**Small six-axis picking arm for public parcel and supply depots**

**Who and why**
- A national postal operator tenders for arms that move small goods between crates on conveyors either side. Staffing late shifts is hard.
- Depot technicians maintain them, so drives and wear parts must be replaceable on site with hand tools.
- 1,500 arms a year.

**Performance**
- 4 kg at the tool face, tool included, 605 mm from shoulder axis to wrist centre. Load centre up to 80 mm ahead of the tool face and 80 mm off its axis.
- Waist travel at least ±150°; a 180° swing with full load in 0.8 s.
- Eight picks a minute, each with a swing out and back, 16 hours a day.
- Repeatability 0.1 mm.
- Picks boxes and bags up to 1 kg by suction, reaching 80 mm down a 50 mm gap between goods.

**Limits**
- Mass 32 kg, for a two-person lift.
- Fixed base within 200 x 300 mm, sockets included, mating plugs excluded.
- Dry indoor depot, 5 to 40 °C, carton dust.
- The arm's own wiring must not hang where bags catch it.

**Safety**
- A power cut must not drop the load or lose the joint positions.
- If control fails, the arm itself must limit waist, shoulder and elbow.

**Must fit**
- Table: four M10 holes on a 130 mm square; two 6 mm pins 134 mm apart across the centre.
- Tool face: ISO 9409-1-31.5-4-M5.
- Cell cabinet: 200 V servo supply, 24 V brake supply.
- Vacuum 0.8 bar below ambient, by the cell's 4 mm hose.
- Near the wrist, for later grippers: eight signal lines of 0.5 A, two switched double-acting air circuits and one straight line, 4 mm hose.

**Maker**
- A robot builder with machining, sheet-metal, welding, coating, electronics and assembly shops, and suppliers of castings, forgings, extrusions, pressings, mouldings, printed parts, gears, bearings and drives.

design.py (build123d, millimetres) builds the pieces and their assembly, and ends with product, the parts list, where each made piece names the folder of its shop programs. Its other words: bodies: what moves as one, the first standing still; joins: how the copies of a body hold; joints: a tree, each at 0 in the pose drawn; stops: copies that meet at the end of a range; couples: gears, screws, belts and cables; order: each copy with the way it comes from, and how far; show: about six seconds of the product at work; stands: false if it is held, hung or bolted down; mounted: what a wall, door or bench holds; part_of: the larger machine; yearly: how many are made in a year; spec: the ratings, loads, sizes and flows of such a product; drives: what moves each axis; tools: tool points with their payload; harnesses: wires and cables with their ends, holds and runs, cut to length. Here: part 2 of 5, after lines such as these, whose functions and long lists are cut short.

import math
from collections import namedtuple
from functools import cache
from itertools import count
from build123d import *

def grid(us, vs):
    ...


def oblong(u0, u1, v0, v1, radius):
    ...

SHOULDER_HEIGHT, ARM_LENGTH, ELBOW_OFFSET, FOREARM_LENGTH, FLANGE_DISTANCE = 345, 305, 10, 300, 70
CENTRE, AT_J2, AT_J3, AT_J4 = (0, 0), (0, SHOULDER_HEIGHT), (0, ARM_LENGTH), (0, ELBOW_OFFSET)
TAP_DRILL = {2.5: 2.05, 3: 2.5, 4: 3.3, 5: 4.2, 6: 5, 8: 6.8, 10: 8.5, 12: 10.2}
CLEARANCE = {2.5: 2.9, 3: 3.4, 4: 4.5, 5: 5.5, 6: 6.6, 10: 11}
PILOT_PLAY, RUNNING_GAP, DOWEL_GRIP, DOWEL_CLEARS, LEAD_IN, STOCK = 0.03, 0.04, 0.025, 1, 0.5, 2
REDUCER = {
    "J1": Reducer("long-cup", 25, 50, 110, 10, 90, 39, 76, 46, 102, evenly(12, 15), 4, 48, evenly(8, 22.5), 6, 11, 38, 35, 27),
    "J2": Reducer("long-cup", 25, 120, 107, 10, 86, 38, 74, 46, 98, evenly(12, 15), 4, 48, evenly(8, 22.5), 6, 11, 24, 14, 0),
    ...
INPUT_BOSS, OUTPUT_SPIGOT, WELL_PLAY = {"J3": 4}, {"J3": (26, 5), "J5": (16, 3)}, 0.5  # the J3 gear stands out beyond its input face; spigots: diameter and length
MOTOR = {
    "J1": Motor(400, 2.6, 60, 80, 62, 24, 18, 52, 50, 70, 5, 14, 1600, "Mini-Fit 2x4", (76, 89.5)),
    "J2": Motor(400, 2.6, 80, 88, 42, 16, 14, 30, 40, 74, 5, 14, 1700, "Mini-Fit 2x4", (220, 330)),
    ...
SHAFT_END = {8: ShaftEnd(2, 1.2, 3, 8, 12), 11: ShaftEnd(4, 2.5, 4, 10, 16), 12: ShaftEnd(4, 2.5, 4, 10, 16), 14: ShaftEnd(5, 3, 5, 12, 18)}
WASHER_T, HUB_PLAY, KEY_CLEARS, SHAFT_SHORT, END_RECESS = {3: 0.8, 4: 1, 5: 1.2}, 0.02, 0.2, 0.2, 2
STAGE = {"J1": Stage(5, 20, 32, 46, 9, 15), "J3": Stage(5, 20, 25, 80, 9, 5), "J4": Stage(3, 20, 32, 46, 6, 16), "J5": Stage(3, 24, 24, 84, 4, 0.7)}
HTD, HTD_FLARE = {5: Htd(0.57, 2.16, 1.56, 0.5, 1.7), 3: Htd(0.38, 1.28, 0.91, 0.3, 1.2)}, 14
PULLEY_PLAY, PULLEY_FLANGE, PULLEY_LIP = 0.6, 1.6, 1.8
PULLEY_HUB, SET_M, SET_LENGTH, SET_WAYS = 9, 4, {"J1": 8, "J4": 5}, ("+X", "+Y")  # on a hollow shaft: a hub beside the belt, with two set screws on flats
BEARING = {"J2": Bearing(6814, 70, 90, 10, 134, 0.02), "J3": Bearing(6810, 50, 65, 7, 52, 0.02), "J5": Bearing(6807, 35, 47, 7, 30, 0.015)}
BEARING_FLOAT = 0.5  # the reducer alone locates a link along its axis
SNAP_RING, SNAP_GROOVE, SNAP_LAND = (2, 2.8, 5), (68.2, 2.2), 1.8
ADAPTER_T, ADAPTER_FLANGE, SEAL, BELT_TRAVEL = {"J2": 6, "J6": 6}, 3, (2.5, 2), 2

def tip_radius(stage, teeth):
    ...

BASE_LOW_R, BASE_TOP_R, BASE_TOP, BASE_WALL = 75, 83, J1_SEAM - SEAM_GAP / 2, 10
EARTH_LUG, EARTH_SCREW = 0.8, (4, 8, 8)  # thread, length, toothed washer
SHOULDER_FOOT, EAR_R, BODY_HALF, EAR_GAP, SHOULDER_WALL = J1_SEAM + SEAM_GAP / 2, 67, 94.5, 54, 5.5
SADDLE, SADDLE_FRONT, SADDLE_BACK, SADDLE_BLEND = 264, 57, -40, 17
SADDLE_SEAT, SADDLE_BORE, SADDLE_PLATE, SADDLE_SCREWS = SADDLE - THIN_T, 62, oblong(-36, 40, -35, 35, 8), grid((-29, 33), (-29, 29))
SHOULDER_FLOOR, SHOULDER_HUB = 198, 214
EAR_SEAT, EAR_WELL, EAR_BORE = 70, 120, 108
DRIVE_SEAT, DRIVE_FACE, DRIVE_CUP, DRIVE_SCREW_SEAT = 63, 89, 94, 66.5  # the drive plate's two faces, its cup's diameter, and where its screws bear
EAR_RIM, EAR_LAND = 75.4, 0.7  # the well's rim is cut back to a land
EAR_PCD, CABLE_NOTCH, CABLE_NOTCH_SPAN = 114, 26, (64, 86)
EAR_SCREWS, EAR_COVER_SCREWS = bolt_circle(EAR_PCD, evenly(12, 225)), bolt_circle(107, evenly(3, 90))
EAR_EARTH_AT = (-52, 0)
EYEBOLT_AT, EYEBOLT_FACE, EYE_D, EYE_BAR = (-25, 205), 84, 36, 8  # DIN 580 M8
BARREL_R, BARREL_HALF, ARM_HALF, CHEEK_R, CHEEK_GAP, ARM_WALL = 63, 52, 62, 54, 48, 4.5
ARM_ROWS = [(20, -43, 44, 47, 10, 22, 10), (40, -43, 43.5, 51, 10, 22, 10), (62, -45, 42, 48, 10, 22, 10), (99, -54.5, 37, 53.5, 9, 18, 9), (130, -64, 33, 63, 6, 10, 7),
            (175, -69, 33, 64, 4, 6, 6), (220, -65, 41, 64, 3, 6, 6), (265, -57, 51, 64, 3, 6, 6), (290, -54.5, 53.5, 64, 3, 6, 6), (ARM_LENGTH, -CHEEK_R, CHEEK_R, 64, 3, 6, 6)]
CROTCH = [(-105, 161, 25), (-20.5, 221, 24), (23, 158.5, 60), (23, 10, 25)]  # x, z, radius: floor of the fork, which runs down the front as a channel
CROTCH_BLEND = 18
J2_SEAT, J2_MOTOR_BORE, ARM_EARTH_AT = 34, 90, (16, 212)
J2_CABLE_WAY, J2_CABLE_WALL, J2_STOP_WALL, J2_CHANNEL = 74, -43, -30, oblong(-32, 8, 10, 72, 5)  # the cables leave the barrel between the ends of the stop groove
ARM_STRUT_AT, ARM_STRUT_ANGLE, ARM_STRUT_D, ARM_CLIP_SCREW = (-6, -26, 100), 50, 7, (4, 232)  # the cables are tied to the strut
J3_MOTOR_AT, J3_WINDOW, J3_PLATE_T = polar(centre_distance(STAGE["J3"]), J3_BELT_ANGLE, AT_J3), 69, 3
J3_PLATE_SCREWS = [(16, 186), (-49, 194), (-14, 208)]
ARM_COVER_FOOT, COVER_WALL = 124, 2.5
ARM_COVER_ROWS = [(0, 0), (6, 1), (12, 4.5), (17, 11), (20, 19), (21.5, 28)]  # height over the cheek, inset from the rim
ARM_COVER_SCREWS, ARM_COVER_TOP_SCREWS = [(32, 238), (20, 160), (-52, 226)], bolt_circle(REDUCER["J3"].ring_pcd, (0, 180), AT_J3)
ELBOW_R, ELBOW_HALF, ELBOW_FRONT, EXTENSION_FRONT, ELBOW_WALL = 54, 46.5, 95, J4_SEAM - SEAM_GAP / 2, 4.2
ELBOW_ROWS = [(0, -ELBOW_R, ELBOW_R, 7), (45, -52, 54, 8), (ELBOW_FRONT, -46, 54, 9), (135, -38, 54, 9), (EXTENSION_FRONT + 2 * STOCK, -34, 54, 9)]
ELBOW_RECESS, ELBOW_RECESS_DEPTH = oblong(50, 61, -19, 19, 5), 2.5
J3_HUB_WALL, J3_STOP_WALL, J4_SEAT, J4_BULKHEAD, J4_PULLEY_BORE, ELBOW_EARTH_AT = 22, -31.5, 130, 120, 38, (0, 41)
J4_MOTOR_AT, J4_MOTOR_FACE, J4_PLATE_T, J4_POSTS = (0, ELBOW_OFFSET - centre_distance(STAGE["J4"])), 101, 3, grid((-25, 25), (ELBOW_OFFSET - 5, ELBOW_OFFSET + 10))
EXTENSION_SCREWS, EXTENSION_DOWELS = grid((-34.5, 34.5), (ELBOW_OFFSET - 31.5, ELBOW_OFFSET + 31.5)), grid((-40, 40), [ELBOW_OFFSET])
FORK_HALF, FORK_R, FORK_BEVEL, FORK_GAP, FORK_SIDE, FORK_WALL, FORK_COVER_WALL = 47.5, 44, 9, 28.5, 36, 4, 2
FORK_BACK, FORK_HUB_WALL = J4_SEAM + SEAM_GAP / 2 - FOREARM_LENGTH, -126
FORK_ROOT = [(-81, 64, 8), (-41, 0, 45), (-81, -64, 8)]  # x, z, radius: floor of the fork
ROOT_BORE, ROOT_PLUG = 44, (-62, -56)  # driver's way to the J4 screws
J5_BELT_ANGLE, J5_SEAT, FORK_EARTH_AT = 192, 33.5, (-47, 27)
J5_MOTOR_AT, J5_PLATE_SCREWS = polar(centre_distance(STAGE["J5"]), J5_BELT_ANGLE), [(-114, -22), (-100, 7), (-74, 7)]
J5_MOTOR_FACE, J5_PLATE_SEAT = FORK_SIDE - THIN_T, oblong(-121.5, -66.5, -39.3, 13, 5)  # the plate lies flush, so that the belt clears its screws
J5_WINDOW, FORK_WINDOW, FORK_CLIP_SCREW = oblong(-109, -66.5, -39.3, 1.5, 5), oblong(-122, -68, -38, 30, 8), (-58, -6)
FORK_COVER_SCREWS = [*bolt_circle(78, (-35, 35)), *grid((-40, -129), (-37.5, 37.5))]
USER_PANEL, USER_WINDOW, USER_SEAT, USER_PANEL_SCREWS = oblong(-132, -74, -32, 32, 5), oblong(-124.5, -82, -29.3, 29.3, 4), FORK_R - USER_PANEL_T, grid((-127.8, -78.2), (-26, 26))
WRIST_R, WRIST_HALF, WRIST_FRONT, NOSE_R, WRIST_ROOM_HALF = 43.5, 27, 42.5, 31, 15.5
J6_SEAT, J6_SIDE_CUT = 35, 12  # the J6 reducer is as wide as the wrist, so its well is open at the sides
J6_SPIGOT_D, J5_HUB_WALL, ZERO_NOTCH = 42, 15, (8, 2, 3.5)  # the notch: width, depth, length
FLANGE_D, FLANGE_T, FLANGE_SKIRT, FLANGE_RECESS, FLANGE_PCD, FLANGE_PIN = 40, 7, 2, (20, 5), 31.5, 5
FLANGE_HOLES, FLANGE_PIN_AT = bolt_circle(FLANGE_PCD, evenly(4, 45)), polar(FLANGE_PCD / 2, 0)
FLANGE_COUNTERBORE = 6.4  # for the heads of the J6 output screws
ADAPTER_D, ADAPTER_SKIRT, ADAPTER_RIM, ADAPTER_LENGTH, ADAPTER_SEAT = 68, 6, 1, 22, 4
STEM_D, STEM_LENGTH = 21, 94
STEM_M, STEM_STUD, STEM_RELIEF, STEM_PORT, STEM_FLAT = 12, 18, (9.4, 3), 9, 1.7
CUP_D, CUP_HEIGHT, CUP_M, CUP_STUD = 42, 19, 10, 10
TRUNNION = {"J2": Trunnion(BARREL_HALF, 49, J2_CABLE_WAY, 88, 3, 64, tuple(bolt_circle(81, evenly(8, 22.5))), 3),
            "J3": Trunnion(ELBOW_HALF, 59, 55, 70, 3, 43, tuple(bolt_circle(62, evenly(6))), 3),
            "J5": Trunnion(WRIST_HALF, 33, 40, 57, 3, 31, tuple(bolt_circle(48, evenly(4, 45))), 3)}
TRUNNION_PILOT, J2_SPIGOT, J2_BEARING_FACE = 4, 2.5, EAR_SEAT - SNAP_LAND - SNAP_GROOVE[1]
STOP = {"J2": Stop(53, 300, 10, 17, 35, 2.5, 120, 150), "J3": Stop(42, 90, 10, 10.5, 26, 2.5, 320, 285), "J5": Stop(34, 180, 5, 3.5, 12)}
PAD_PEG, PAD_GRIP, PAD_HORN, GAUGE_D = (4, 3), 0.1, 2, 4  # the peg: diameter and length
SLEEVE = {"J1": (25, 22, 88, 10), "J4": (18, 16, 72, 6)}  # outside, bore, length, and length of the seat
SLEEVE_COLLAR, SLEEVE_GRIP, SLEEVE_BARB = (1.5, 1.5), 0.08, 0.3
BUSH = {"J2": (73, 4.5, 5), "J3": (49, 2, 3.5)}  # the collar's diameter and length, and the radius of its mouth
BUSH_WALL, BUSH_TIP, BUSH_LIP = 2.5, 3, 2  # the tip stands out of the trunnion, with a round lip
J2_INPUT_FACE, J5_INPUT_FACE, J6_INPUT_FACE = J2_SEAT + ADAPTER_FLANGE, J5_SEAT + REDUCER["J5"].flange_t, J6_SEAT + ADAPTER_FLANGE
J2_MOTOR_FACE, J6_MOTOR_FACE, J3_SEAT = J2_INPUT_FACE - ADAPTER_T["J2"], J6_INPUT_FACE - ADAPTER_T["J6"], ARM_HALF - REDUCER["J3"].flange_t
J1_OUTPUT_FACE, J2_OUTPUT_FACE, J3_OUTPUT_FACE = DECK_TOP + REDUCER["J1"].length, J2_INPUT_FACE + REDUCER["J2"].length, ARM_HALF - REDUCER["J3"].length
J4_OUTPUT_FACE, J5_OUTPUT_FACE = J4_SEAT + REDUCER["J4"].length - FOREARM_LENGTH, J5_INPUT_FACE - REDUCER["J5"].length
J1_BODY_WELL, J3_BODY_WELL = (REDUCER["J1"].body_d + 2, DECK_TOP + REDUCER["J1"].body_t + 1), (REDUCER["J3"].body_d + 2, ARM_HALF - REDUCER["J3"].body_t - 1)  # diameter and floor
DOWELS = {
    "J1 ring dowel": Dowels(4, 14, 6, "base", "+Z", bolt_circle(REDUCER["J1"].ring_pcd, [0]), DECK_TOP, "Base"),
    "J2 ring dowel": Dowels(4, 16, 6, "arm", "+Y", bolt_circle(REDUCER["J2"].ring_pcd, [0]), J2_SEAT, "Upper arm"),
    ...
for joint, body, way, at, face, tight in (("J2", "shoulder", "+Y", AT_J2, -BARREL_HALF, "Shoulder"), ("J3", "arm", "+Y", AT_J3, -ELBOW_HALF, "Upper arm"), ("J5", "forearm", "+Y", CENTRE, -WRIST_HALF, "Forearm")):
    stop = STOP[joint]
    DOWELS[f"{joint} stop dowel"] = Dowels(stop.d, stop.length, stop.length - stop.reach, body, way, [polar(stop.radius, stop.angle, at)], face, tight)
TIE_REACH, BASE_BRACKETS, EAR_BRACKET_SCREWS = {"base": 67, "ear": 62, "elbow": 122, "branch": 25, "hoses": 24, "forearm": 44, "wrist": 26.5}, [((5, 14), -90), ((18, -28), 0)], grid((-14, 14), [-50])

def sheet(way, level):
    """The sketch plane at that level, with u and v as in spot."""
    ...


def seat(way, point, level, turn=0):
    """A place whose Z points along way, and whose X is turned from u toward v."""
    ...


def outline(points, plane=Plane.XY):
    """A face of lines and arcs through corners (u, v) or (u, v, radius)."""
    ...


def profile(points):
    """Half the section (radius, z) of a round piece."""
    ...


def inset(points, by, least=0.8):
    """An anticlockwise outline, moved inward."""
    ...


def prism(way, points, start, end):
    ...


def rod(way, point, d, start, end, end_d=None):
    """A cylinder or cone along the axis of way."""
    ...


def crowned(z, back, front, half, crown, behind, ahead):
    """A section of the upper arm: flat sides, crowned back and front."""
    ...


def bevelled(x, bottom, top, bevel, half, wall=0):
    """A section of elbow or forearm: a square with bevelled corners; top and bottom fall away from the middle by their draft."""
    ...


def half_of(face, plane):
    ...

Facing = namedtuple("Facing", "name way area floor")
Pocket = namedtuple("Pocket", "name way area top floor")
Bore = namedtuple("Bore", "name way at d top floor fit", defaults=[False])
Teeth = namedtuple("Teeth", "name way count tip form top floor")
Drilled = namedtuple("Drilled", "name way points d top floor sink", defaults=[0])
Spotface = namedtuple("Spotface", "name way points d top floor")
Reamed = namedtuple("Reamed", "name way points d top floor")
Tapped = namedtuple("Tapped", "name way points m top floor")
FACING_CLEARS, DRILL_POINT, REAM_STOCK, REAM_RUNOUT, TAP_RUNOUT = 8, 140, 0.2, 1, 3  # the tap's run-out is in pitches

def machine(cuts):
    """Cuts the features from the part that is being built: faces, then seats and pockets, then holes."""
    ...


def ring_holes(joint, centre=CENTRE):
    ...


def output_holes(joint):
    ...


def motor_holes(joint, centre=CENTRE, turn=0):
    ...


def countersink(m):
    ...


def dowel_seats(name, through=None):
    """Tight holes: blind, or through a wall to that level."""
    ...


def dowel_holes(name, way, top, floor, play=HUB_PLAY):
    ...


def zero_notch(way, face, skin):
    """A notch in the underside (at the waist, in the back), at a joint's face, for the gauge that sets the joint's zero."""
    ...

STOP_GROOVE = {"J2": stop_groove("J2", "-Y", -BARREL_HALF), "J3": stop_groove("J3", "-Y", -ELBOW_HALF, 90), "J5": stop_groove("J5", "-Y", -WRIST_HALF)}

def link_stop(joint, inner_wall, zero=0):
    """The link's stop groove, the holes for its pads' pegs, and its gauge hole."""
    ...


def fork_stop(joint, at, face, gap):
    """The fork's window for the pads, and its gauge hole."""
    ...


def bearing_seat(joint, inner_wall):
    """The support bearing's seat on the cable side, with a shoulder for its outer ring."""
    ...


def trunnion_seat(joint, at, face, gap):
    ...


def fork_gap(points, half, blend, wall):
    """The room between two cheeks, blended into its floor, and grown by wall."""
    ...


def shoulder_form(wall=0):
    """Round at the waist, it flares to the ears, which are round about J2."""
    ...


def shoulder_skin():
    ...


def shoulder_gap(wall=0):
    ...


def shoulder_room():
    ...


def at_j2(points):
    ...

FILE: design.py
SHOULDER_CUTS = [
    Facing("waist face", "-Z", oblong(-86, 94, -86, 86, 0), SHOULDER_FOOT),
    Bore("J1 body well", "-Z", CENTRE, J1_BODY_WELL[0], SHOULDER_FOOT, J1_BODY_WELL[1]),
    Bore("J1 output pilot", "-Z", CENTRE, REDUCER["J1"].out_d + PILOT_PLAY, J1_BODY_WELL[1], J1_OUTPUT_FACE, True),
    Bore("J1 sleeve seat", "-Z", CENTRE, SLEEVE["J1"][0], J1_OUTPUT_FACE, SHOULDER_HUB + 2, True),
    Drilled("J1 output screws", "-Z", output_holes("J1"), CLEARANCE[6], J1_OUTPUT_FACE, SHOULDER_HUB + 2),
    dowel_seats("J1 output dowel", SHOULDER_HUB + 2),
    dowel_seats("J1 stop dowel"),
    zero_notch("-Z", SHOULDER_FOOT, -BASE_TOP_R),
    *[cut for way, s, bore, floor in (("+Y", 1, EAR_BORE, DRIVE_SEAT), ("-Y", -1, BEARING["J2"].d + HUB_PLAY, EAR_SEAT)) for cut in (
        Bore(f"cover well {way}", way, AT_J2, EAR_WELL, s * BODY_HALF, s * floor),
        Bore("rim land", way, AT_J2, EAR_WELL + 2 * EAR_LAND, s * BODY_HALF, s * EAR_RIM),
        Bore(f"ear pilot {way}", way, AT_J2, bore, s * floor, s * (EAR_GAP - 1), True),
        Spotface("eyebolt seat", way, [EYEBOLT_AT], 24, s * (EYEBOLT_FACE + 3), s * EYEBOLT_FACE),
        Tapped("eyebolt", way, [EYEBOLT_AT], 8, s * EYEBOLT_FACE, s * (EYEBOLT_FACE - 15)))],
    Tapped("drive plate screws", "+Y", at_j2(EAR_SCREWS[4:]), 3, DRIVE_SEAT, EAR_GAP - 1),
    Tapped("cover and bracket screws", "-Y", at_j2(EAR_COVER_SCREWS + EAR_BRACKET_SCREWS), 3, -EAR_SEAT, 7 - EAR_SEAT),
    Tapped("earth screw", "-Y", at_j2([EAR_EARTH_AT]), EARTH_SCREW[0], -EAR_SEAT, 8 - EAR_SEAT),
    Reamed("J2 stop dowel", "-Y", DOWELS["J2 stop dowel"].points, STOP["J2"].d - DOWEL_GRIP, -EAR_SEAT, 1 - EAR_GAP),
    *fork_stop("J2", AT_J2, EAR_SEAT, EAR_GAP),
    dowel_seats("Drive plate dowel"),
    Pocket("saddle plate seat", "+Z", inset(SADDLE_PLATE, -0.5), SADDLE + 1, SADDLE_SEAT),
    Tapped("saddle plate screws", "+Z", SADDLE_SCREWS, 3, SADDLE_SEAT, SADDLE - 8),
    Spotface("sleeve collar seat", "+Z", [CENTRE], 32, SHOULDER_HUB + 2, SHOULDER_HUB),
    Spotface("J1 output screw seats", "+Z", output_holes("J1"), 12, SHOULDER_HUB + 2, SHOULDER_HUB)]
SHOULDER_DEEP_CUTS = [Tapped("low drive plate screws", "+Y", at_j2(EAR_SCREWS[:4]), 3, DRIVE_SEAT, EAR_GAP - 1.5)]  # they take a long drill


def make_shoulder():
    with BuildPart() as shoulder:
        add(shoulder_skin())
        add(shoulder_gap(), mode=Mode.SUBTRACT)
        add(shoulder_room(), mode=Mode.SUBTRACT)
        machine(SHOULDER_CUTS + SHOULDER_DEEP_CUTS)
    return shoulder.part


# ---------------------------------------------------------------- upper arm
@cache
def arm_form():
    with BuildPart() as form:
        sections = [crowned(*row) for row in ARM_ROWS]
        loft(sections)
        revolve(half_of(sections[-1], Plane.YZ), Axis((0, 0, ARM_LENGTH), (0, -1, 0)), 180)
    return form.part


@cache
def barrel(radius, half, edge):
    """A drum about Y, crowned by its draft."""
    with BuildPart() as drum:
        low = radius - 0.025 * half
        revolve(outline([(0, -half), (low, -half, edge), (radius, 0, 200), (low, half, edge), (0, half)]), Axis.Y)
    return drum.part


def arm_barrel():
    return barrel(BARREL_R, BARREL_HALF + STOCK, 4)


@cache
def arm_gap(wall=0):
    top = ARM_LENGTH + CHEEK_R + 22
    return fork_gap([*CROTCH, (80, CROTCH[-1][1], 25), (80, top, 25), (CROTCH[0][0], top, 25)], CHEEK_GAP, CROTCH_BLEND, wall)


@cache
def arm_room():
    with BuildPart() as room:
        trunk = loft([crowned(z, back + ARM_WALL, front - ARM_WALL, min(half - ARM_WALL - 0.5, ARM_HALF - 8), crown, max(behind - ARM_WALL, 5), 5) for z, back, front, half, crown, behind, _ in ARM_ROWS[:7]])
        add(arm_gap(ARM_WALL), mode=Mode.SUBTRACT)
        add(prism("+Y", inset([*CROTCH, (80, 10, 25), (80, 300, 25), (CROTCH[0][0], 300, 25)], 2), -ARM_HALF, ARM_HALF), mode=Mode.SUBTRACT)
        inside, drive_wall, cable_wall = BARREL_R - ARM_WALL - 2, J2_SEAT - 12, J2_STOP_WALL
        revolve(outline([(0, cable_wall), (inside, cable_wall, 4), (inside, drive_wall, 4), (0, drive_wall)]), Axis.Y)
        add(rod("+Y", CENTRE, J2_MOTOR_BORE - 2 * STOCK, 0, J2_SEAT + 4))
        add(rod("+Y", CENTRE, REDUCER["J2"].flange_d - 2 * STOCK, J2_SEAT + STOCK, BARREL_HALF + 20))
        add(rod("+Y", CENTRE, J2_CABLE_WAY - 2 * STOCK, 0, -BARREL_HALF - 20))
        for start, end, bore in ((drive_wall, J2_SEAT + STOCK, J2_MOTOR_BORE), (J2_SEAT + STOCK, BARREL_HALF, REDUCER["J2"].flange_d), (-BARREL_HALF, cable_wall, J2_CABLE_WAY)):
            revolve(outline(oblong(bore / 2 - STOCK, BARREL_R - 3, start, end, 0)), Axis.Y, mode=Mode.SUBTRACT)
        add([rod("+Y", CENTRE, 85, J2_CABLE_WALL, cable_wall + 1, 88), prism("+Y", J2_CHANNEL, J2_CABLE_WALL, cable_wall + 1) & trunk])
        with Locations(ARM_STRUT_AT):
            Cylinder(ARM_STRUT_D / 2, 116, rotation=(0, 90 - ARM_STRUT_ANGLE, 0), mode=Mode.SUBTRACT)
        add([rod("+Y", J3_MOTOR_AT, J3_WINDOW - 2 * STOCK, s * (CHEEK_GAP + 2), s * (ARM_HALF + 20)) for s in (1, -1)])
    return room.part


def cheek_cores(joint, at, half):
    """The cored holes in a fork's cheeks, for the reducer and for the trunnion."""
    return [rod("+Y", at, d - 2 * STOCK, s, s * (half + 16)) for s, d in ((1, REDUCER[joint].body_d), (-1, TRUNNION[joint].pilot_d))]


ARM_CUTS = [
    *[cut for way, s in (("+Y", 1), ("-Y", -1)) for cut in (
        Facing("cover face", way, oblong(-72, 58, 105, ARM_LENGTH + 58, 0), s * ARM_HALF),
        Bore(f"barrel face {way}", way, CENTRE, 2 * BARREL_R + 2, s * (BARREL_HALF + 4), s * BARREL_HALF),
        Bore("motor window", way, J3_MOTOR_AT, J3_WINDOW, s * ARM_HALF, s * (CHEEK_GAP + 1)),
        Tapped("cover screws", way, ARM_COVER_SCREWS, 3, s * ARM_HALF, s * (ARM_HALF - 10)))],
    Bore("J2 reducer well", "+Y", CENTRE, REDUCER["J2"].flange_d + WELL_PLAY, BARREL_HALF, J2_SEAT),
    Bore("J2 adapter pilot", "+Y", CENTRE, J2_MOTOR_BORE, J2_SEAT, J2_SEAT - 13, True),
    Tapped("J2 ring screws", "+Y", ring_holes("J2"), 4, J2_SEAT, J2_SEAT - 13.5),
    dowel_seats("J2 ring dowel"),
    *link_stop("J2", J2_STOP_WALL),
    Bore("J3 flange well", "+Y", AT_J3, REDUCER["J3"].flange_d + WELL_PLAY, ARM_HALF, J3_SEAT),
    Bore("J3 reducer pilot", "+Y", AT_J3, REDUCER["J3"].body_d + PILOT_PLAY, J3_SEAT, CHEEK_GAP - 1, True),
    Tapped("J3 ring screws", "+Y", ring_holes("J3", AT_J3), 3, J3_SEAT, CHEEK_GAP - 1),
    dowel_seats("J3 ring dowel"),
    Tapped("J3 motor plate screws", "+Y", J3_PLATE_SCREWS[:2], 4, ARM_HALF, ARM_HALF - 11),
    Tapped("J3 motor plate screw, blind", "+Y", J3_PLATE_SCREWS[2:], 4, ARM_HALF, ARM_HALF - 8.2),
    Bore("J2 trunnion well", "-Y", CENTRE, TRUNNION["J2"].flange_d + WELL_PLAY, -BARREL_HALF, -TRUNNION["J2"].seat),
    Bore("J2 trunnion pilot", "-Y", CENTRE, J2_CABLE_WAY, -TRUNNION["J2"].seat, J2_CABLE_WALL + 1, True),
    Tapped("J2 trunnion screws", "-Y", TRUNNION["J2"].screws, TRUNNION["J2"].m, -TRUNNION["J2"].seat, J2_CABLE_WALL + 1),
    *fork_stop("J3", AT_J3, ARM_HALF, CHEEK_GAP),
    *trunnion_seat("J3", AT_J3, ARM_HALF, CHEEK_GAP),
    Tapped("upper cover screws", "-Y", ARM_COVER_TOP_SCREWS, 3, -ARM_HALF, 7 - ARM_HALF),
    Tapped("earth screw", "-Y", [ARM_EARTH_AT], EARTH_SCREW[0], -ARM_HALF, 8 - ARM_HALF),
    Tapped("cable clip screw", "-Y", [ARM_CLIP_SCREW], 3, -ARM_HALF, 6 - ARM_HALF)]


def make_upper_arm():
    with BuildPart() as arm:
        add(arm_form())
        add(arm_gap(), mode=Mode.SUBTRACT)
        add(arm_barrel())
        add(arm_room(), mode=Mode.SUBTRACT)
        machine(ARM_CUTS)
    return arm.part


# ---------------------------------------------------------------- elbow and its extension
@cache
def elbow_form(wall=0):
    with BuildPart() as form:
        sections = [bevelled(*row, ELBOW_HALF, wall) for row in ELBOW_ROWS]
        loft(sections)
        revolve(half_of(sections[0], Plane.XY), Axis((0, 0, 0), (0, -1, 0)), 180)
    return form.part


def between(start, end):
    return prism("+X", oblong(-70, 70, -70, 70, 0), start, end)


def screw_columns(start, end):
    """The ribs that carry the screws and dowels between elbow and extension; the upper two fill their corners."""
    return [prism("+X", oblong(*sorted((y - math.copysign(4.5, y), 2 * y)), z - 4.5, 70 if z > ELBOW_OFFSET else z + 4.5, 4), start, end) for y, z in EXTENSION_SCREWS + EXTENSION_DOWELS]


@cache
def elbow_skin():
    return elbow_form() & between(-70, ELBOW_FRONT + 1.5 * STOCK)


@cache
def elbow_room():
    with BuildPart() as room:
        add(elbow_form(ELBOW_WALL))
        add(between(-70, ELBOW_FRONT + 24), mode=Mode.INTERSECT)
        add(screw_columns(ELBOW_FRONT - 18, ELBOW_FRONT + 30), mode=Mode.SUBTRACT)
        revolve(outline([(0, J3_HUB_WALL - 1), (33, J3_HUB_WALL - 1, 4), (42, J3_BODY_WELL[1] - 3, 4), (43, ELBOW_HALF), (0, ELBOW_HALF)]), Axis.Y, mode=Mode.SUBTRACT)
        add(rod("+Y", CENTRE, 102, J3_STOP_WALL, -ELBOW_HALF), mode=Mode.SUBTRACT)
        add(prism("+Z", inset(ELBOW_RECESS, -4), ELBOW_R - ELBOW_WALL - ELBOW_RECESS_DEPTH, ELBOW_R), mode=Mode.SUBTRACT)
        add(rod("+Y", CENTRE, BEARING["J3"].d - 4 - 2 * STOCK, 0, -ELBOW_HALF - 20))
    return room.part


ELBOW_CUTS = [
    Bore("J3 body well", "+Y", CENTRE, J3_BODY_WELL[0], ELBOW_HALF + 0.1, J3_BODY_WELL[1]),
    Bore("J3 output well", "+Y", CENTRE, REDUCER["J3"].out_d + WELL_PLAY, J3_BODY_WELL[1], J3_OUTPUT_FACE),
    Bore("J3 output pilot", "+Y", CENTRE, OUTPUT_SPIGOT["J3"][0] + PILOT_PLAY, J3_OUTPUT_FACE, J3_HUB_WALL - 2, True),
    Drilled("J3 output screws", "+Y", output_holes("J3"), CLEARANCE[4], J3_OUTPUT_FACE, J3_HUB_WALL - 2),
    dowel_seats("J3 output dowel", J3_HUB_WALL - 2),
    *[cut._replace(top=cut.top - 0.1) for cut in (*bearing_seat("J3", J3_STOP_WALL + 1), *link_stop("J3", J3_STOP_WALL, 90))],
    Spotface("J3 output screw seats", "-Y", output_holes("J3"), 8, J3_HUB_WALL - 2, J3_HUB_WALL),
    Facing("extension face", "+X", oblong(-50, 50, -50, 58, 0), ELBOW_FRONT),
    Tapped("extension screws", "+X", EXTENSION_SCREWS, 4, ELBOW_FRONT, ELBOW_FRONT - 12),
    dowel_seats("Extension dowel"),
    Pocket("top recess", "+Z", ELBOW_RECESS, ELBOW_R + 1, ELBOW_R - ELBOW_RECESS_DEPTH)]


def make_elbow():
    with BuildPart() as elbow:
        add(elbow_skin())
        add(elbow_room(), mode=Mode.SUBTRACT)
        machine(ELBOW_CUTS)
    return elbow.part


@cache
def extension_skin():
    return elbow_form() & between(ELBOW_FRONT - 1.5 * STOCK, EXTENSION_FRONT + 1.5 * STOCK)


@cache
def extension_room():
    with BuildPart() as room:
        add(elbow_form(ELBOW_WALL))
        add(between(ELBOW_FRONT - 24, EXTENSION_FRONT - 3.5), mode=Mode.INTERSECT)
        add(between(J4_BULKHEAD - 1, J4_SEAT + 4), mode=Mode.SUBTRACT)
        add(screw_columns(ELBOW_FRONT - 30, J4_BULKHEAD), mode=Mode.SUBTRACT)
        add(rod("+X", AT_J4, J4_PULLEY_BORE, J4_BULKHEAD - 5, J4_SEAT + 5))
        add(rod("+X", AT_J4, REDUCER["J4"].flange_d - 2 * STOCK, J4_SEAT + STOCK, EXTENSION_FRONT + 24))
    return room.part


EXTENSION_CUTS = [
    Facing("elbow face", "-X", oblong(-50, 50, -50, 58, 0), ELBOW_FRONT),
    Reamed("dowels", "-X", EXTENSION_DOWELS, 4 + PILOT_PLAY, ELBOW_FRONT, ELBOW_FRONT + 6),
    Spotface("motor posts", "-X", J4_POSTS, 8, J4_BULKHEAD - 2, J4_BULKHEAD),
    Tapped("motor posts", "-X", J4_POSTS, 3, J4_BULKHEAD, J4_BULKHEAD + 7),
    Spotface("earth lug", "-X", [ELBOW_EARTH_AT], 14, J4_BULKHEAD - 2, J4_BULKHEAD),
    Tapped("earth screw", "-X", [ELBOW_EARTH_AT], EARTH_SCREW[0], J4_BULKHEAD, J4_SEAT + 1.5),
    Facing("J4 face", "+X", oblong(-50, 50, -40, 58, 0), EXTENSION_FRONT),
    Bore("J4 reducer seat", "+X", AT_J4, REDUCER["J4"].flange_d + PILOT_PLAY, EXTENSION_FRONT, J4_SEAT, True),
    Tapped("J4 ring screws", "+X", ring_holes("J4", AT_J4), 4, J4_SEAT, J4_SEAT - 7),
    dowel_seats("J4 ring dowel"),
    zero_notch("+X", EXTENSION_FRONT, ELBOW_OFFSET - FORK_R),
    Spotface("screw wells", "+X", EXTENSION_SCREWS, 8, EXTENSION_FRONT, J4_SEAT),
    Drilled("elbow screws", "-X", EXTENSION_SCREWS, CLEARANCE[4], ELBOW_FRONT, J4_SEAT + 1)]


def make_elbow_extension():
    with BuildPart() as extension:
        add(extension_skin())
        add(extension_room(), mode=Mode.SUBTRACT)
        machine(EXTENSION_CUTS)
    return extension.part


# ---------------------------------------------------------------- forearm
@cache
def forearm_form(wall=0):
    with BuildPart() as form:
        section = bevelled(0, -FORK_R, FORK_R, FORK_BEVEL, FORK_HALF, wall)
        extrude(section, 1.5 * STOCK - FORK_BACK, dir=(-1, 0, 0))
        revolve(half_of(section, Plane.XY), Axis.Y, 180)
    return form.part


@cache
def forearm_skin():
    return forearm_form() & prism("+Y", oblong(-150, 60, -60, 60, 0), -FORK_SIDE - STOCK, FORK_SIDE + STOCK)


@cache
def forearm_gap(wall=0):
    return fork_gap([*FORK_ROOT, (FORK_R + 20, FORK_ROOT[-1][1], 8), (FORK_R + 20, FORK_ROOT[0][1], 8)], FORK_GAP, 3, wall)


@cache
def forearm_room():
    with BuildPart() as room:
        add(prism("+X", oblong(-FORK_GAP - 1.5, FORK_GAP + 1.5, FORK_WALL + 0.4 - FORK_R, USER_SEAT - 6, 3), FORK_HUB_WALL + 1, ROOT_PLUG[0]))
        add(prism("+Y", inset([*FORK_ROOT, (0, FORK_ROOT[-1][1], 8), (0, FORK_ROOT[0][1], 8)], -FORK_WALL), -FORK_SIDE, FORK_SIDE), mode=Mode.SUBTRACT)
        add(prism("+Y", FORK_WINDOW, -FORK_SIDE - 20, -20))
        add(prism("+Y", inset(J5_WINDOW, STOCK), FORK_GAP, FORK_SIDE + 20))
        add(rod("+X", CENTRE, ROOT_BORE - 2 * STOCK, ROOT_PLUG[0] - 4, -40))
    return room.part


FOREARM_CUTS = [
    *[cut for way, s in (("+Y", 1), ("-Y", -1)) for cut in (
        Facing("cover face", way, oblong(FORK_BACK - 5, FORK_R + 2, -FORK_R - 2, FORK_R + 2, 0), s * FORK_SIDE),
        Tapped("cover screws", way, FORK_COVER_SCREWS, 2.5, s * FORK_SIDE, s * (FORK_GAP - 1)))],
    Bore("J5 flange well", "+Y", CENTRE, REDUCER["J5"].flange_d + WELL_PLAY, FORK_SIDE, J5_SEAT),
    Bore("J5 reducer pilot", "+Y", CENTRE, REDUCER["J5"].body_d + PILOT_PLAY, J5_SEAT, FORK_GAP - 1, True),
    Tapped("J5 ring screws", "+Y", ring_holes("J5"), 3, J5_SEAT, FORK_GAP - 1),
    dowel_seats("J5 ring dowel"),
    Pocket("J5 motor plate seat", "+Y", J5_PLATE_SEAT, FORK_SIDE, J5_MOTOR_FACE),
    Pocket("J5 motor window", "+Y", J5_WINDOW, J5_MOTOR_FACE, FORK_GAP - 2),
    Tapped("J5 motor plate screws", "+Y", J5_PLATE_SCREWS, 3, J5_MOTOR_FACE, FORK_GAP),
    *trunnion_seat("J5", CENTRE, FORK_SIDE, FORK_GAP),
    Tapped("cable clip screw", "-Y", [FORK_CLIP_SCREW], 3, -FORK_SIDE, 1 - FORK_GAP),
    Tapped("earth screw", "-Y", [FORK_EARTH_AT], EARTH_SCREW[0], -FORK_SIDE, 2 - FORK_GAP),
    Facing("J4 face", "-X", oblong(-40, 40, -FORK_R - 2, FORK_R + 2, 0), FORK_BACK),
    Bore("J4 output pilot", "-X", CENTRE, REDUCER["J4"].out_d + PILOT_PLAY, FORK_BACK, J4_OUTPUT_FACE, True),
    Reamed("J4 sleeve seat", "-X", [CENTRE], SLEEVE["J4"][0], J4_OUTPUT_FACE, FORK_HUB_WALL + 2),
    Drilled("J4 output screws", "-X", output_holes("J4"), CLEARANCE[4], J4_OUTPUT_FACE, FORK_HUB_WALL + 2),
    dowel_seats("J4 output dowel", FORK_HUB_WALL + 2),
    zero_notch("-X", FORK_BACK, -FORK_R),
    Spotface("plug seat", "+X", [CENTRE], ROOT_BORE, -46, ROOT_PLUG[0] - 1),
    Spotface("J4 output screw seat", "+X", [CENTRE], ROOT_BORE - 1, FORK_HUB_WALL + 2, FORK_HUB_WALL),
    Pocket("user panel seat", "+Z", inset(USER_PANEL, -0.3), FORK_R + 1, USER_SEAT),
    Pocket("user window", "+Z", USER_WINDOW, USER_SEAT, USER_SEAT - 7),
    Tapped("user panel screws", "+Z", USER_PANEL_SCREWS, 3, USER_SEAT, USER_SEAT - 7)]


def make_forearm():
    with BuildPart() as forearm:
        add(forearm_skin())
        add(forearm_gap(), mode=Mode.SUBTRACT)
        add(forearm_room(), mode=Mode.SUBTRACT)
        machine(FOREARM_CUTS)
    return forearm.part


# ---------------------------------------------------------------- wrist
@cache
def wrist_skin():
    with BuildPart() as skin:
        add(rod("+X", CENTRE, 2 * NOSE_R, 0, WRIST_FRONT + 1.5 * STOCK))
        add(prism("+Y", oblong(-60, 60, -60, 60, 0), -WRIST_HALF - 1.5, WRIST_HALF + 1.5), mode=Mode.INTERSECT)
        add(barrel(WRIST_R, WRIST_HALF + STOCK, 4))
    return skin.part


@cache
def wrist_room():
    with BuildPart() as room:
        add(barrel(WRIST_R - 5, WRIST_ROOM_HALF, 3))
        add(between(-70, J6_SEAT - 12), mode=Mode.INTERSECT)
        add(rod("+Y", CENTRE, 35, J5_HUB_WALL - 1, WRIST_ROOM_HALF + 1, 38), mode=Mode.SUBTRACT)
        add(prism("+X", oblong(*(-WRIST_ROOM_HALF, WRIST_ROOM_HALF) * 2, 4), 20, WRIST_FRONT + 22))
        add(rod("+Y", CENTRE, BEARING["J5"].d - 4 - 2 * STOCK, 0, -WRIST_HALF - 18))
    return room.part


WRIST_CUTS = [
    *[Facing("side", way, oblong(-WRIST_R - 2, WRIST_FRONT + 5, -WRIST_R - 2, WRIST_R + 2, 0), s * WRIST_HALF) for way, s in (("+Y", 1), ("-Y", -1))],
    Bore("J5 output well", "+Y", CENTRE, REDUCER["J5"].out_d + WELL_PLAY, WRIST_HALF, J5_OUTPUT_FACE),
    Bore("J5 output pilot", "+Y", CENTRE, OUTPUT_SPIGOT["J5"][0] + PILOT_PLAY, J5_OUTPUT_FACE, J5_HUB_WALL - 2, True),
    *bearing_seat("J5", 1 - WRIST_ROOM_HALF),
    STOP_GROOVE["J5"],
    Bore("J5 output screw seat", "-Y", CENTRE, 39, J5_HUB_WALL - 2, J5_HUB_WALL),
    Drilled("J5 output screws", "+Y", output_holes("J5"), CLEARANCE[3], J5_OUTPUT_FACE, J5_HUB_WALL - 2),
    dowel_seats("J5 output dowel", J5_HUB_WALL - 2),
    Drilled("J5 output screw heads", "-Y", output_holes("J5"), CLEARANCE[3], J5_HUB_WALL, J5_HUB_WALL + 2, countersink(3)),
    Facing("J6 face", "+X", oblong(-34, 34, -34, 34, 0), WRIST_FRONT),
    Bore("J6 reducer well", "+X", CENTRE, REDUCER["J6"].flange_d + WELL_PLAY, WRIST_FRONT, J6_SEAT),
    Pocket("J6 side cuts", "+X", oblong(-NOSE_R - 8, NOSE_R + 8, -J6_SIDE_CUT, J6_SIDE_CUT, 8.5), WRIST_FRONT, J6_SEAT),
    Bore("J6 adapter pilot", "+X", CENTRE, J6_SPIGOT_D, J6_SEAT, J6_MOTOR_FACE - 1, True),
    Tapped("J6 ring screws", "+X", ring_holes("J6"), 3, J6_SEAT, J6_SEAT - 8),
    dowel_seats("J6 ring dowel"),
    zero_notch("+X", WRIST_FRONT, -NOSE_R)]  # the gauge reaches from it to the flange's pin hole


def make_wrist():
    with BuildPart() as wrist:
        add(wrist_skin())
        add(wrist_room(), mode=Mode.SUBTRACT)
        machine(WRIST_CUTS)
    return wrist.part


# ---------------------------------------------------------------- moulded covers
# Each lies on the +Y side of its link: rim and bosses are levels on Y, and the screw heads sit in wells.
Cover = namedtuple("Cover", "outer room rim bosses screws m floor notches", defaults=[()])
WELL_D, BOSS_WALL, BOSS_HEIGHT, BOSS_TAPER = {3: 6.2, 2.5: 5}, 1.6, 30, 1.2
SKIRT_D, GATE_FLAT = EAR_WELL - 0.4, 0.6  # a flat on the shoulder cover's skirt, over its top boss, keeps the gate's vestige off the ear
GATE_LEVEL = SHOULDER_HEIGHT + SKIRT_D / 2 - GATE_FLAT


def cover_bosses(cover):
    d = WELL_D[cover.m] + 2 * BOSS_WALL
    return [rod("+Y", p, d, cover.bosses, cover.bosses + BOSS_HEIGHT, d + BOSS_TAPER) for p in cover.screws]


def cover_wells(cover):
    hole, well = CLEARANCE[cover.m] / 2, WELL_D[cover.m] / 2
    pin = Solid.revolve(profile([(0, 0), (hole, 0), (hole + 0.05, cover.floor), (well, cover.floor), (well + BOSS_TAPER / 2, BOSS_HEIGHT), (0, BOSS_HEIGHT)]), 360, Axis.Z)
    return [seat("+Y", p, cover.bosses) * pin for p in cover.screws]


def shell(cover, hand=1):
    with BuildPart() as moulding:
        add(cover.outer)
        add(cover.room.cut(*cover_bosses(cover)), mode=Mode.SUBTRACT)
        add([*cover_wells(cover), *cover.notches], mode=Mode.SUBTRACT)
        if hand < 0:
            mirror(about=Plane.XZ, mode=Mode.REPLACE)
    return moulding.part


@cache
def shoulder_cover():
    d, top, wide, low = SKIRT_D, BODY_HALF + 2, CABLE_NOTCH / 2 + 1, SHOULDER_HEIGHT - EAR_WELL / 2
    notch = Solid.make_loft([outline(oblong(less - wide, wide - less, low - 2 + less, low + 8 - less, 0), sheet("+Y", y)).outer_wire() for y, less in ((EAR_SEAT - 1, 0), (CABLE_NOTCH_SPAN[1] + 1, 0.8))])  # for the cables
    with BuildPart() as outer:
        add(shoulder_form() & rod("+Y", AT_J2, d, EAR_SEAT, top, d - 1))
        add(prism("+X", [(EAR_SEAT, GATE_LEVEL), (top, GATE_LEVEL - 0.5), (top, GATE_LEVEL + 2), (EAR_SEAT, GATE_LEVEL + 2)], -wide, wide), mode=Mode.SUBTRACT)
    with BuildPart() as room:
        add(shoulder_form(COVER_WALL) & rod("+Y", AT_J2, d - 4.4, EAR_SEAT - 1, top, d - 5.4))
        fillet(room.faces().filter_by(GeomType.CONE).edges().filter_by(GeomType.BSPLINE), COVER_WALL / 2)
    return Cover(outer.part, room.part, EAR_SEAT, EAR_SEAT, at_j2(EAR_COVER_SCREWS), 3, COVER_WALL, [notch])


def arm_cover_rim():
    """Anticlockwise (x, z, radius); it follows the cheek's edge."""
    r, lean = CHEEK_R - 4.5, math.tan(math.radians(22.5))
    top = [(r, ARM_LENGTH + r * lean, r - 0.5), (r * lean, ARM_LENGTH + r, r - 0.5), (-r * lean, ARM_LENGTH + r, r - 0.5), (-r, ARM_LENGTH + r * lean, r - 0.5)]
    return [(26, ARM_COVER_FOOT, 31), (28, 182, 150), (r, 280, 190), *top, (-r - 0.5, 283, 150), (-66.5, 188, 130), (-58, ARM_COVER_FOOT, 31)]

@cache
def arm_cover():
    rim, crown = arm_cover_rim(), ARM_COVER_ROWS[-1][0]
    with BuildPart() as outer:
        loft([outline(inset(rim, by), sheet("+Y", ARM_HALF + height)) for height, by in ARM_COVER_ROWS])
    with BuildPart() as room:
        leans = [math.asin(height / crown) for height, _ in ARM_COVER_ROWS]
        loft([outline(inset(rim, by + COVER_WALL * math.cos(lean)), sheet("+Y", ARM_HALF + height - COVER_WALL * math.sin(lean))) for (height, by), lean in zip(ARM_COVER_ROWS, leans)])
    return Cover(outer.part, room.part, ARM_HALF, ARM_HALF, ARM_COVER_SCREWS + ARM_COVER_TOP_SCREWS, 3, COVER_WALL)


@cache
def forearm_cover():
    cap = lambda back: prism("+Z", [(back, FORK_SIDE), (60, FORK_SIDE), (60, FORK_HALF + 2), (back + 0.3, FORK_HALF + 2)], -60, 60)
    with BuildPart() as room:
        add(forearm_form(FORK_COVER_WALL) & cap(FORK_BACK + FORK_COVER_WALL))
        fillet(room.faces().sort_by(Axis.X)[0].edges().sort_by(Axis.Y)[1:], FORK_COVER_WALL / 2)
    return Cover(forearm_form() & cap(FORK_BACK), room.part, FORK_SIDE, FORK_SIDE, FORK_COVER_SCREWS, 2.5, FORK_COVER_WALL)


def make_shoulder_cover():
    return shell(shoulder_cover())


def make_arm_belt_cover():
    return shell(arm_cover())


def make_arm_cable_cover():
    return shell(arm_cover(), -1)


def make_forearm_belt_cover():
    return shell(forearm_cover())


def make_forearm_cable_cover():
    return shell(forearm_cover(), -1)


def make_stop_pad(joint):
    """Urethane, 74 Shore D. Its round end fills the end of the stop groove, its hollow face takes the dowel, and its peg sticks in the groove's floor."""
    groove, stop = STOP_GROOVE[joint], STOP[joint]
    radius = (groove.width - PAD_GRIP) / 2
    with BuildPart() as pad:
        with BuildSketch():
            Circle(radius)
            Rectangle(stop.pad + PAD_HORN, 2 * radius, align=(Align.MIN, Align.CENTER))
            with Locations((stop.pad + radius, 0)):
                Circle(radius, mode=Mode.SUBTRACT)
        extrude(amount=abs(groove.top - groove.floor), taper=0.6)
        add(rod("+Z", CENTRE, PAD_PEG[0] + PAD_GRIP, 0, -PAD_PEG[1], PAD_PEG[0]))
    return pad.part


# ---------------------------------------------------------------- turned pieces
# outside and inside: (diameter, z, and a radius if the corner is round) from the low end to the high one; cuts are milled or drilled afterwards.
Round = namedtuple("Round", "outside inside cuts", defaults=[()])


def turned(piece):
    with BuildPart() as part:
        revolve(profile([(d / 2, *rest) for d, *rest in [*piece.outside, *piece.inside[::-1]]]), Axis.Z)
        machine(piece.cuts)
    return part.part


def nose(d, z, way=1, size=LEAD_IN):
    """A shaft's chamfered end at z; the shaft goes on along way."""
    return [(d - 2 * size, z), (d, z + way * size)][::way]


def mouth(d, z, way=1, size=LEAD_IN):
    return [(d + 2 * size, z), (d, z + way * size)][::way]


def trunnion(joint):
    """The hollow pivot opposite the reducer: it carries the support bearing, and the cables run through it. Its screws lie flush, as the cables sweep over them."""
    t, bearing = TRUNNION[joint], BEARING[joint]
    shoulder, journal, pilot = t.link_half - t.seat + BEARING_FLOAT, bearing.bore - PILOT_PLAY, t.pilot_d - PILOT_PLAY
    tip, collar = shoulder - BEARING_FLOAT - bearing.width, bearing.bore + 3
    return Round([*nose(journal, tip), (journal, shoulder), (collar, shoulder), (collar, -TRUNNION_PILOT), *nose(pilot, -TRUNNION_PILOT), (pilot, 0), (t.flange_d, 0), *nose(t.flange_d, t.flange_t, -1)],
                 [*mouth(t.bore, tip, 1, 1), *mouth(t.bore, t.flange_t, -1, 1.5)] if joint not in BUSH else [(t.bore, tip), *mouth(t.bore, t.flange_t, -1)],
                 [Drilled("flange screws", "+Z", t.screws, CLEARANCE[t.m], t.flange_t, -0.5, countersink(t.m))])


def arm_trunnion():
    """At J2 the pivot turns with the arm. Its bearing sits between the collar and a snap ring, and floats in the ear."""
    t, bearing = TRUNNION["J2"], BEARING["J2"]
    tip, pilot, collar, journal = EAR_SEAT - t.seat, t.pilot_d - PILOT_PLAY, bearing.bore + 3, bearing.bore + bearing.grip
    face, land, groove = J2_BEARING_FACE - t.seat, tip - SNAP_LAND, SNAP_GROOVE[0]
    return Round([*nose(pilot, -J2_SPIGOT), (pilot, 0), (t.flange_d, 0), *nose(t.flange_d, t.flange_t, -1), (collar, t.flange_t), (collar, face - bearing.width), (journal, face - bearing.width),
                  (journal, face), (groove, face), (groove, land), (journal, land), *nose(journal, tip, -1)],
                 [*mouth(t.bore, -J2_SPIGOT), (t.bore, tip)], [Drilled("flange screws", "-Z", t.screws, CLEARANCE[t.m], 0, t.flange_t + 0.5)])


def cable_bush(joint):
    """It lines a trunnion, with a round mouth at each end, and a barb snaps out behind the steel."""
    (collar, t, bell), d, pivot = BUSH[joint], TRUNNION[joint].bore, (arm_trunnion() if joint == "J2" else trunnion(joint)).outside
    bore, barb, tight, catch = d - 2 * BUSH_WALL, d + 2 * SLEEVE_BARB, d + SLEEVE_GRIP, pivot[0][1] - pivot[-1][1] - 0.2
    return Round([(d - 0.4, catch - BUSH_TIP), (barb, catch - 1), (barb, catch), (tight, catch), (tight, 0), (collar, 0), *nose(collar, t, -1)],
                 [(d - 0.6, catch - BUSH_TIP), (bore, catch - BUSH_TIP, BUSH_LIP), (bore, t, bell), (bore + 2 * bell + 0.4, t)])


def drive_plate():
    """A cup over the J2 reducer, which ties its output to the shoulder's ear. Two dowels centre it there."""
    reducer, pilot, rim = REDUCER["J2"], EAR_BORE - WELL_PLAY, EAR_WELL - WELL_PLAY
    recess, well = reducer.out_d + PILOT_PLAY, reducer.body_d + 2
    heads, flange, step, floor, top = (y - DRIVE_SEAT for y in (DRIVE_SCREW_SEAT, EAR_SEAT, J2_INPUT_FACE + reducer.body_t + 1, J2_OUTPUT_FACE, DRIVE_FACE))
    pin = dowel_holes("J2 output dowel", "+Z", top, floor - 0.5, -DOWEL_GRIP)  # the plate lies half a turn from the output
    return Round([*nose(pilot, -TRUNNION_PILOT), (pilot, 0), (rim, 0), *nose(rim, flange, -1), (DRIVE_CUP, flange), (DRIVE_CUP, floor - 3), (reducer.out_d, top)],
                 [*mouth(well, -TRUNNION_PILOT), (well, step), *mouth(recess, step), (recess, floor), (30, floor), *mouth(30, top, -1)],
                 [Spotface("ear screw heads", "+Z", EAR_SCREWS, 8, flange, heads), Drilled("ear screws", "+Z", EAR_SCREWS, CLEARANCE[3], heads, -0.5),
                  Drilled("output screws", "+Z", output_holes("J2"), CLEARANCE[6], top, floor - 0.5, countersink(6)),
                  dowel_holes("Drive plate dowel", "+Z", flange, -0.5), pin._replace(points=[(-u, -v) for u, v in pin.points]),
                  Tapped("cover screws", "+Z", EAR_COVER_SCREWS, 3, flange, flange - 4.5)])


def motor_adapter(joint):
    """It centres motor and reducer in the link. An O-ring lies between their spigots."""
    reducer, motor, t = REDUCER[joint], MOTOR[joint], ADAPTER_T[joint]
    rim, bore, spigot = reducer.flange_d - 0.01, motor.pilot_d + PILOT_PLAY, (J2_MOTOR_BORE if joint == "J2" else J6_SPIGOT_D) - PILOT_PLAY
    low = [*nose(spigot, 0), (spigot, t - ADAPTER_FLANGE), (rim, t - ADAPTER_FLANGE)]
    return Round([*low, *nose(rim, t, -1)], [*mouth(bore, 0), *mouth(bore, t, -1)],
                 [Drilled("ring screws", "+Z", ring_holes(joint), CLEARANCE[reducer.ring_m], t, low[-1][1] - 1), dowel_holes(f"{joint} ring dowel", "+Z", t, low[-1][1] - 0.5),
                  Drilled("motor screws", "+Z", motor_holes(joint), CLEARANCE[motor.m], t, -0.5, countersink(motor.m))])


def keyway(d):
    """Its width, and how far it reaches from the axis into a hub."""
    end = SHAFT_END[d]
    return end.key + HUB_PLAY, d / 2 - end.depth + end.key + KEY_CLEARS


def key_slot(d, low, high):
    wide, reach = keyway(d)
    return prism("+Z", oblong(0, reach, -wide / 2, wide / 2, 0), low, high)


def pulley_shaft(joint, driven):
    return (REDUCER if driven else MOTOR)[joint].shaft_d


def pulley(joint, driven):
    """An HTD pulley with one flange. A keyed one has a recess for the end screw; on a hollow shaft the flange is a hub for the set screws."""
    stage, shaft = STAGE[joint], pulley_shaft(joint, driven)
    count, length, bore = stage.large if driven else stage.small, stage.width + PULLEY_PLAY, shaft + HUB_PLAY
    tip, back = tip_radius(stage, count), -PULLEY_FLANGE if shaft in SHAFT_END else -PULLEY_HUB
    low, high, cuts = mouth(bore, back, 1, 0.3), mouth(bore, length, -1, 0.3), [Teeth("belt grooves", "+Z", count, tip, HTD[stage.pitch], length, 0)]
    if shaft in SHAFT_END:
        recess = lambda z, way: [(SHAFT_END[shaft].washer + 1, z), (SHAFT_END[shaft].washer + 1, z + way * END_RECESS), (bore, z + way * END_RECESS)][::way]
        low, high = (recess(back, 1), high) if driven else (low, recess(length, -1))
    else:
        cuts += [Tapped("set screw", way, [(0, back / 2)], SET_M, tip + PULLEY_LIP, shaft / 2 - 2) for way in SET_WAYS]
    return Round([(2 * (tip + PULLEY_LIP), back), (2 * (tip + PULLEY_LIP), 0), (2 * tip, 0), (2 * tip, length)], [*low, *high], cuts)


def cable_sleeve(joint):
    """It is tight in its seat, and a barb snaps out behind it."""
    (d, bore, length, held), (lip, t) = SLEEVE[joint], SLEEVE_COLLAR
    shank, barb, tight, catch = d - 0.1, d + 2 * SLEEVE_BARB, d + SLEEVE_GRIP, -held - 0.2
    return Round([*nose(shank, -length, 1, 0.2), (shank, catch - 3), (barb, catch - 1), (barb, catch), (tight, catch), (tight, 0), (d + 2 * lip, 0), (d + 2 * lip, t)],
                 [*mouth(bore, -length, 1, 0.3), *mouth(bore, t, -1, 1.2)])


def tool_flange():
    """ISO 9409-1-31.5-4-M5."""
    d, (recess, depth), back, pilot = FLANGE_D - 0.02, FLANGE_RECESS, -FLANGE_T - FLANGE_SKIRT, REDUCER["J6"].out_d + PILOT_PLAY
    return Round([*nose(d, back), *nose(d, 0, -1)], [*mouth(pilot, back), (pilot, -FLANGE_T), (12, -FLANGE_T), (12, -depth), (recess, -depth), *mouth(recess, 0, -1, 0.3)],
                 [Spotface("output screw heads", "+Z", output_holes("J6"), FLANGE_COUNTERBORE, 0, -FLANGE_T / 2), Drilled("output screws", "+Z", output_holes("J6"), CLEARANCE[3], 0, -FLANGE_T - 0.5),
                  dowel_holes("J6 output dowel", "+Z", 0, -FLANGE_T - 0.5, -DOWEL_GRIP),
                  Tapped("tool screws", "+Z", FLANGE_HOLES, 5, 0, back - 1.6), Reamed("tool pin", "+Z", [FLANGE_PIN_AT], FLANGE_PIN + 0.01, 0, back - 0.5)])


def tool_adapter():
    pilot = FLANGE_D + PILOT_PLAY
    return Round([*nose(ADAPTER_D, -ADAPTER_SKIRT, 1, 1), (ADAPTER_D, ADAPTER_RIM), (STEM_D, ADAPTER_LENGTH)], [*mouth(pilot, -ADAPTER_SKIRT), (pilot, 0), (TAP_DRILL[STEM_M], 0), (TAP_DRILL[STEM_M], ADAPTER_LENGTH)],
                 [Spotface("screw heads", "+Z", FLANGE_HOLES, 9.5, ADAPTER_LENGTH, ADAPTER_SEAT), Drilled("screws", "+Z", FLANGE_HOLES, CLEARANCE[5], ADAPTER_SEAT, -0.5),
                  Reamed("pin", "+Z", [FLANGE_PIN_AT], FLANGE_PIN - DOWEL_GRIP, ADAPTER_LENGTH, -0.5), Tapped("stem", "+Z", [CENTRE], STEM_M, ADAPTER_LENGTH, ADAPTER_LENGTH - STEM_STUD - 2)])


def suction_stem():
    """It screws into the adapter; the vacuum comes in at its side and goes down the bore to the cup."""
    flat, bore, floor = STEM_D / 2 - STEM_FLAT, TAP_DRILL[CUP_M], STEM_PORT - 4
    return Round([*nose(STEM_M, -STEM_STUD, 1, 1), (STEM_M, -STEM_RELIEF[1]), (STEM_RELIEF[0], -STEM_RELIEF[1]), (STEM_RELIEF[0], 0), (STEM_D, 0), *nose(STEM_D, STEM_LENGTH, -1)],
                 [(0, -STEM_STUD), (0, floor - bore / 2 / math.tan(math.radians(DRILL_POINT / 2))), (bore, floor), (bore, STEM_LENGTH - CUP_STUD - 2), (CUP_M, STEM_LENGTH - CUP_STUD - 2), (CUP_M, STEM_LENGTH)],
                 [Spotface("fitting seat", "+X", [(0, STEM_PORT)], 11, STEM_D / 2, flat), Tapped("vacuum port", "+X", [(0, STEM_PORT)], 5, flat, 1.5)])


def make_trunnion(joint):
    return turned(arm_trunnion() if joint == "J2" else trunnion(joint))


def make_cable_bush(joint):
    return turned(cable_bush(joint))


def make_drive_plate():
    return turned(drive_plate())


def make_motor_adapter(joint):
    return turned(motor_adapter(joint))


def make_pulley(joint, driven):
    piece, shaft = pulley(joint, driven), pulley_shaft(joint, driven)
    with BuildPart() as wheel:
        add(turned(piece))
        if shaft in SHAFT_END:
            add(key_slot(shaft, piece.outside[0][1], piece.outside[-1][1]), mode=Mode.SUBTRACT)
    return wheel.part


def make_cable_sleeve(joint):
    return turned(cable_sleeve(joint))


def make_tool_flange():
    return turned(tool_flange())


def make_tool_adapter():
    return turned(tool_adapter())


def make_suction_stem():
    return turned(suction_stem())


# ---------------------------------------------------------------- sheet pieces
# holes: (points, diameter); slots: (points, width, angle), which let the motor slide to tension its belt; taps: (points, thread); windows: outlines
Flat = namedtuple("Flat", "t rim holes slots taps windows", defaults=[(), (), ()])
Bracket = namedtuple("Bracket", "width foot holes hole_d leg")


def plate(flat):
    with BuildPart() as part:
        with BuildSketch():
            add(outline(flat.rim))
            for points, d in [*flat.holes, *flat.taps]:
                with Locations(*points):
                    Circle(d / 2, mode=Mode.SUBTRACT)
            for points, width, angle in flat.slots:
                with Locations(*points):
                    SlotCenterToCenter(BELT_TRAVEL, width, rotation=angle, mode=Mode.SUBTRACT)
            for window in flat.windows:
                add(outline(window), mode=Mode.SUBTRACT)
        extrude(amount=flat.t)
    return part.part


def socket_holes(socket, at=CENTRE):
    return grid(*[(c - socket.pitch / 2, c + socket.pitch / 2) for c in at])


def motor_seat(joint, at, turn=0):
    return [([at], MOTOR[joint].pilot_d + 0.3), (motor_holes(joint, at, turn), CLEARANCE[MOTOR[joint].m])]


def tongue(half, *ties):
    """A tip with a waist for each cable tie: (across, along), out on one side and back on the other."""
    edge = [p for tie in ties for p in ((half, tie - 2.5), (half - 1.5, tie - 2.5), (half - 1.5, tie + 2.5), (half, tie + 2.5))] + [(half, ties[-1] + 5.5, 1)]
    return edge + [(-u, *rest) for u, *rest in edge[::-1]]


def flagged(half, height, tie):
    """A post with a flag, so that the cables are tied across it."""
    low, high = height - 2, height + 2
    return [(half, 7, 2), (5 - half, 11, 3), (5 - half, low, 2), (tie + 2.5, low), (tie + 2.5, low - 1), (tie + 5, low - 1, 1), (tie + 5, high + 1, 1), (tie + 2.5, high + 1), (tie + 2.5, high), (-half, high, 3)]
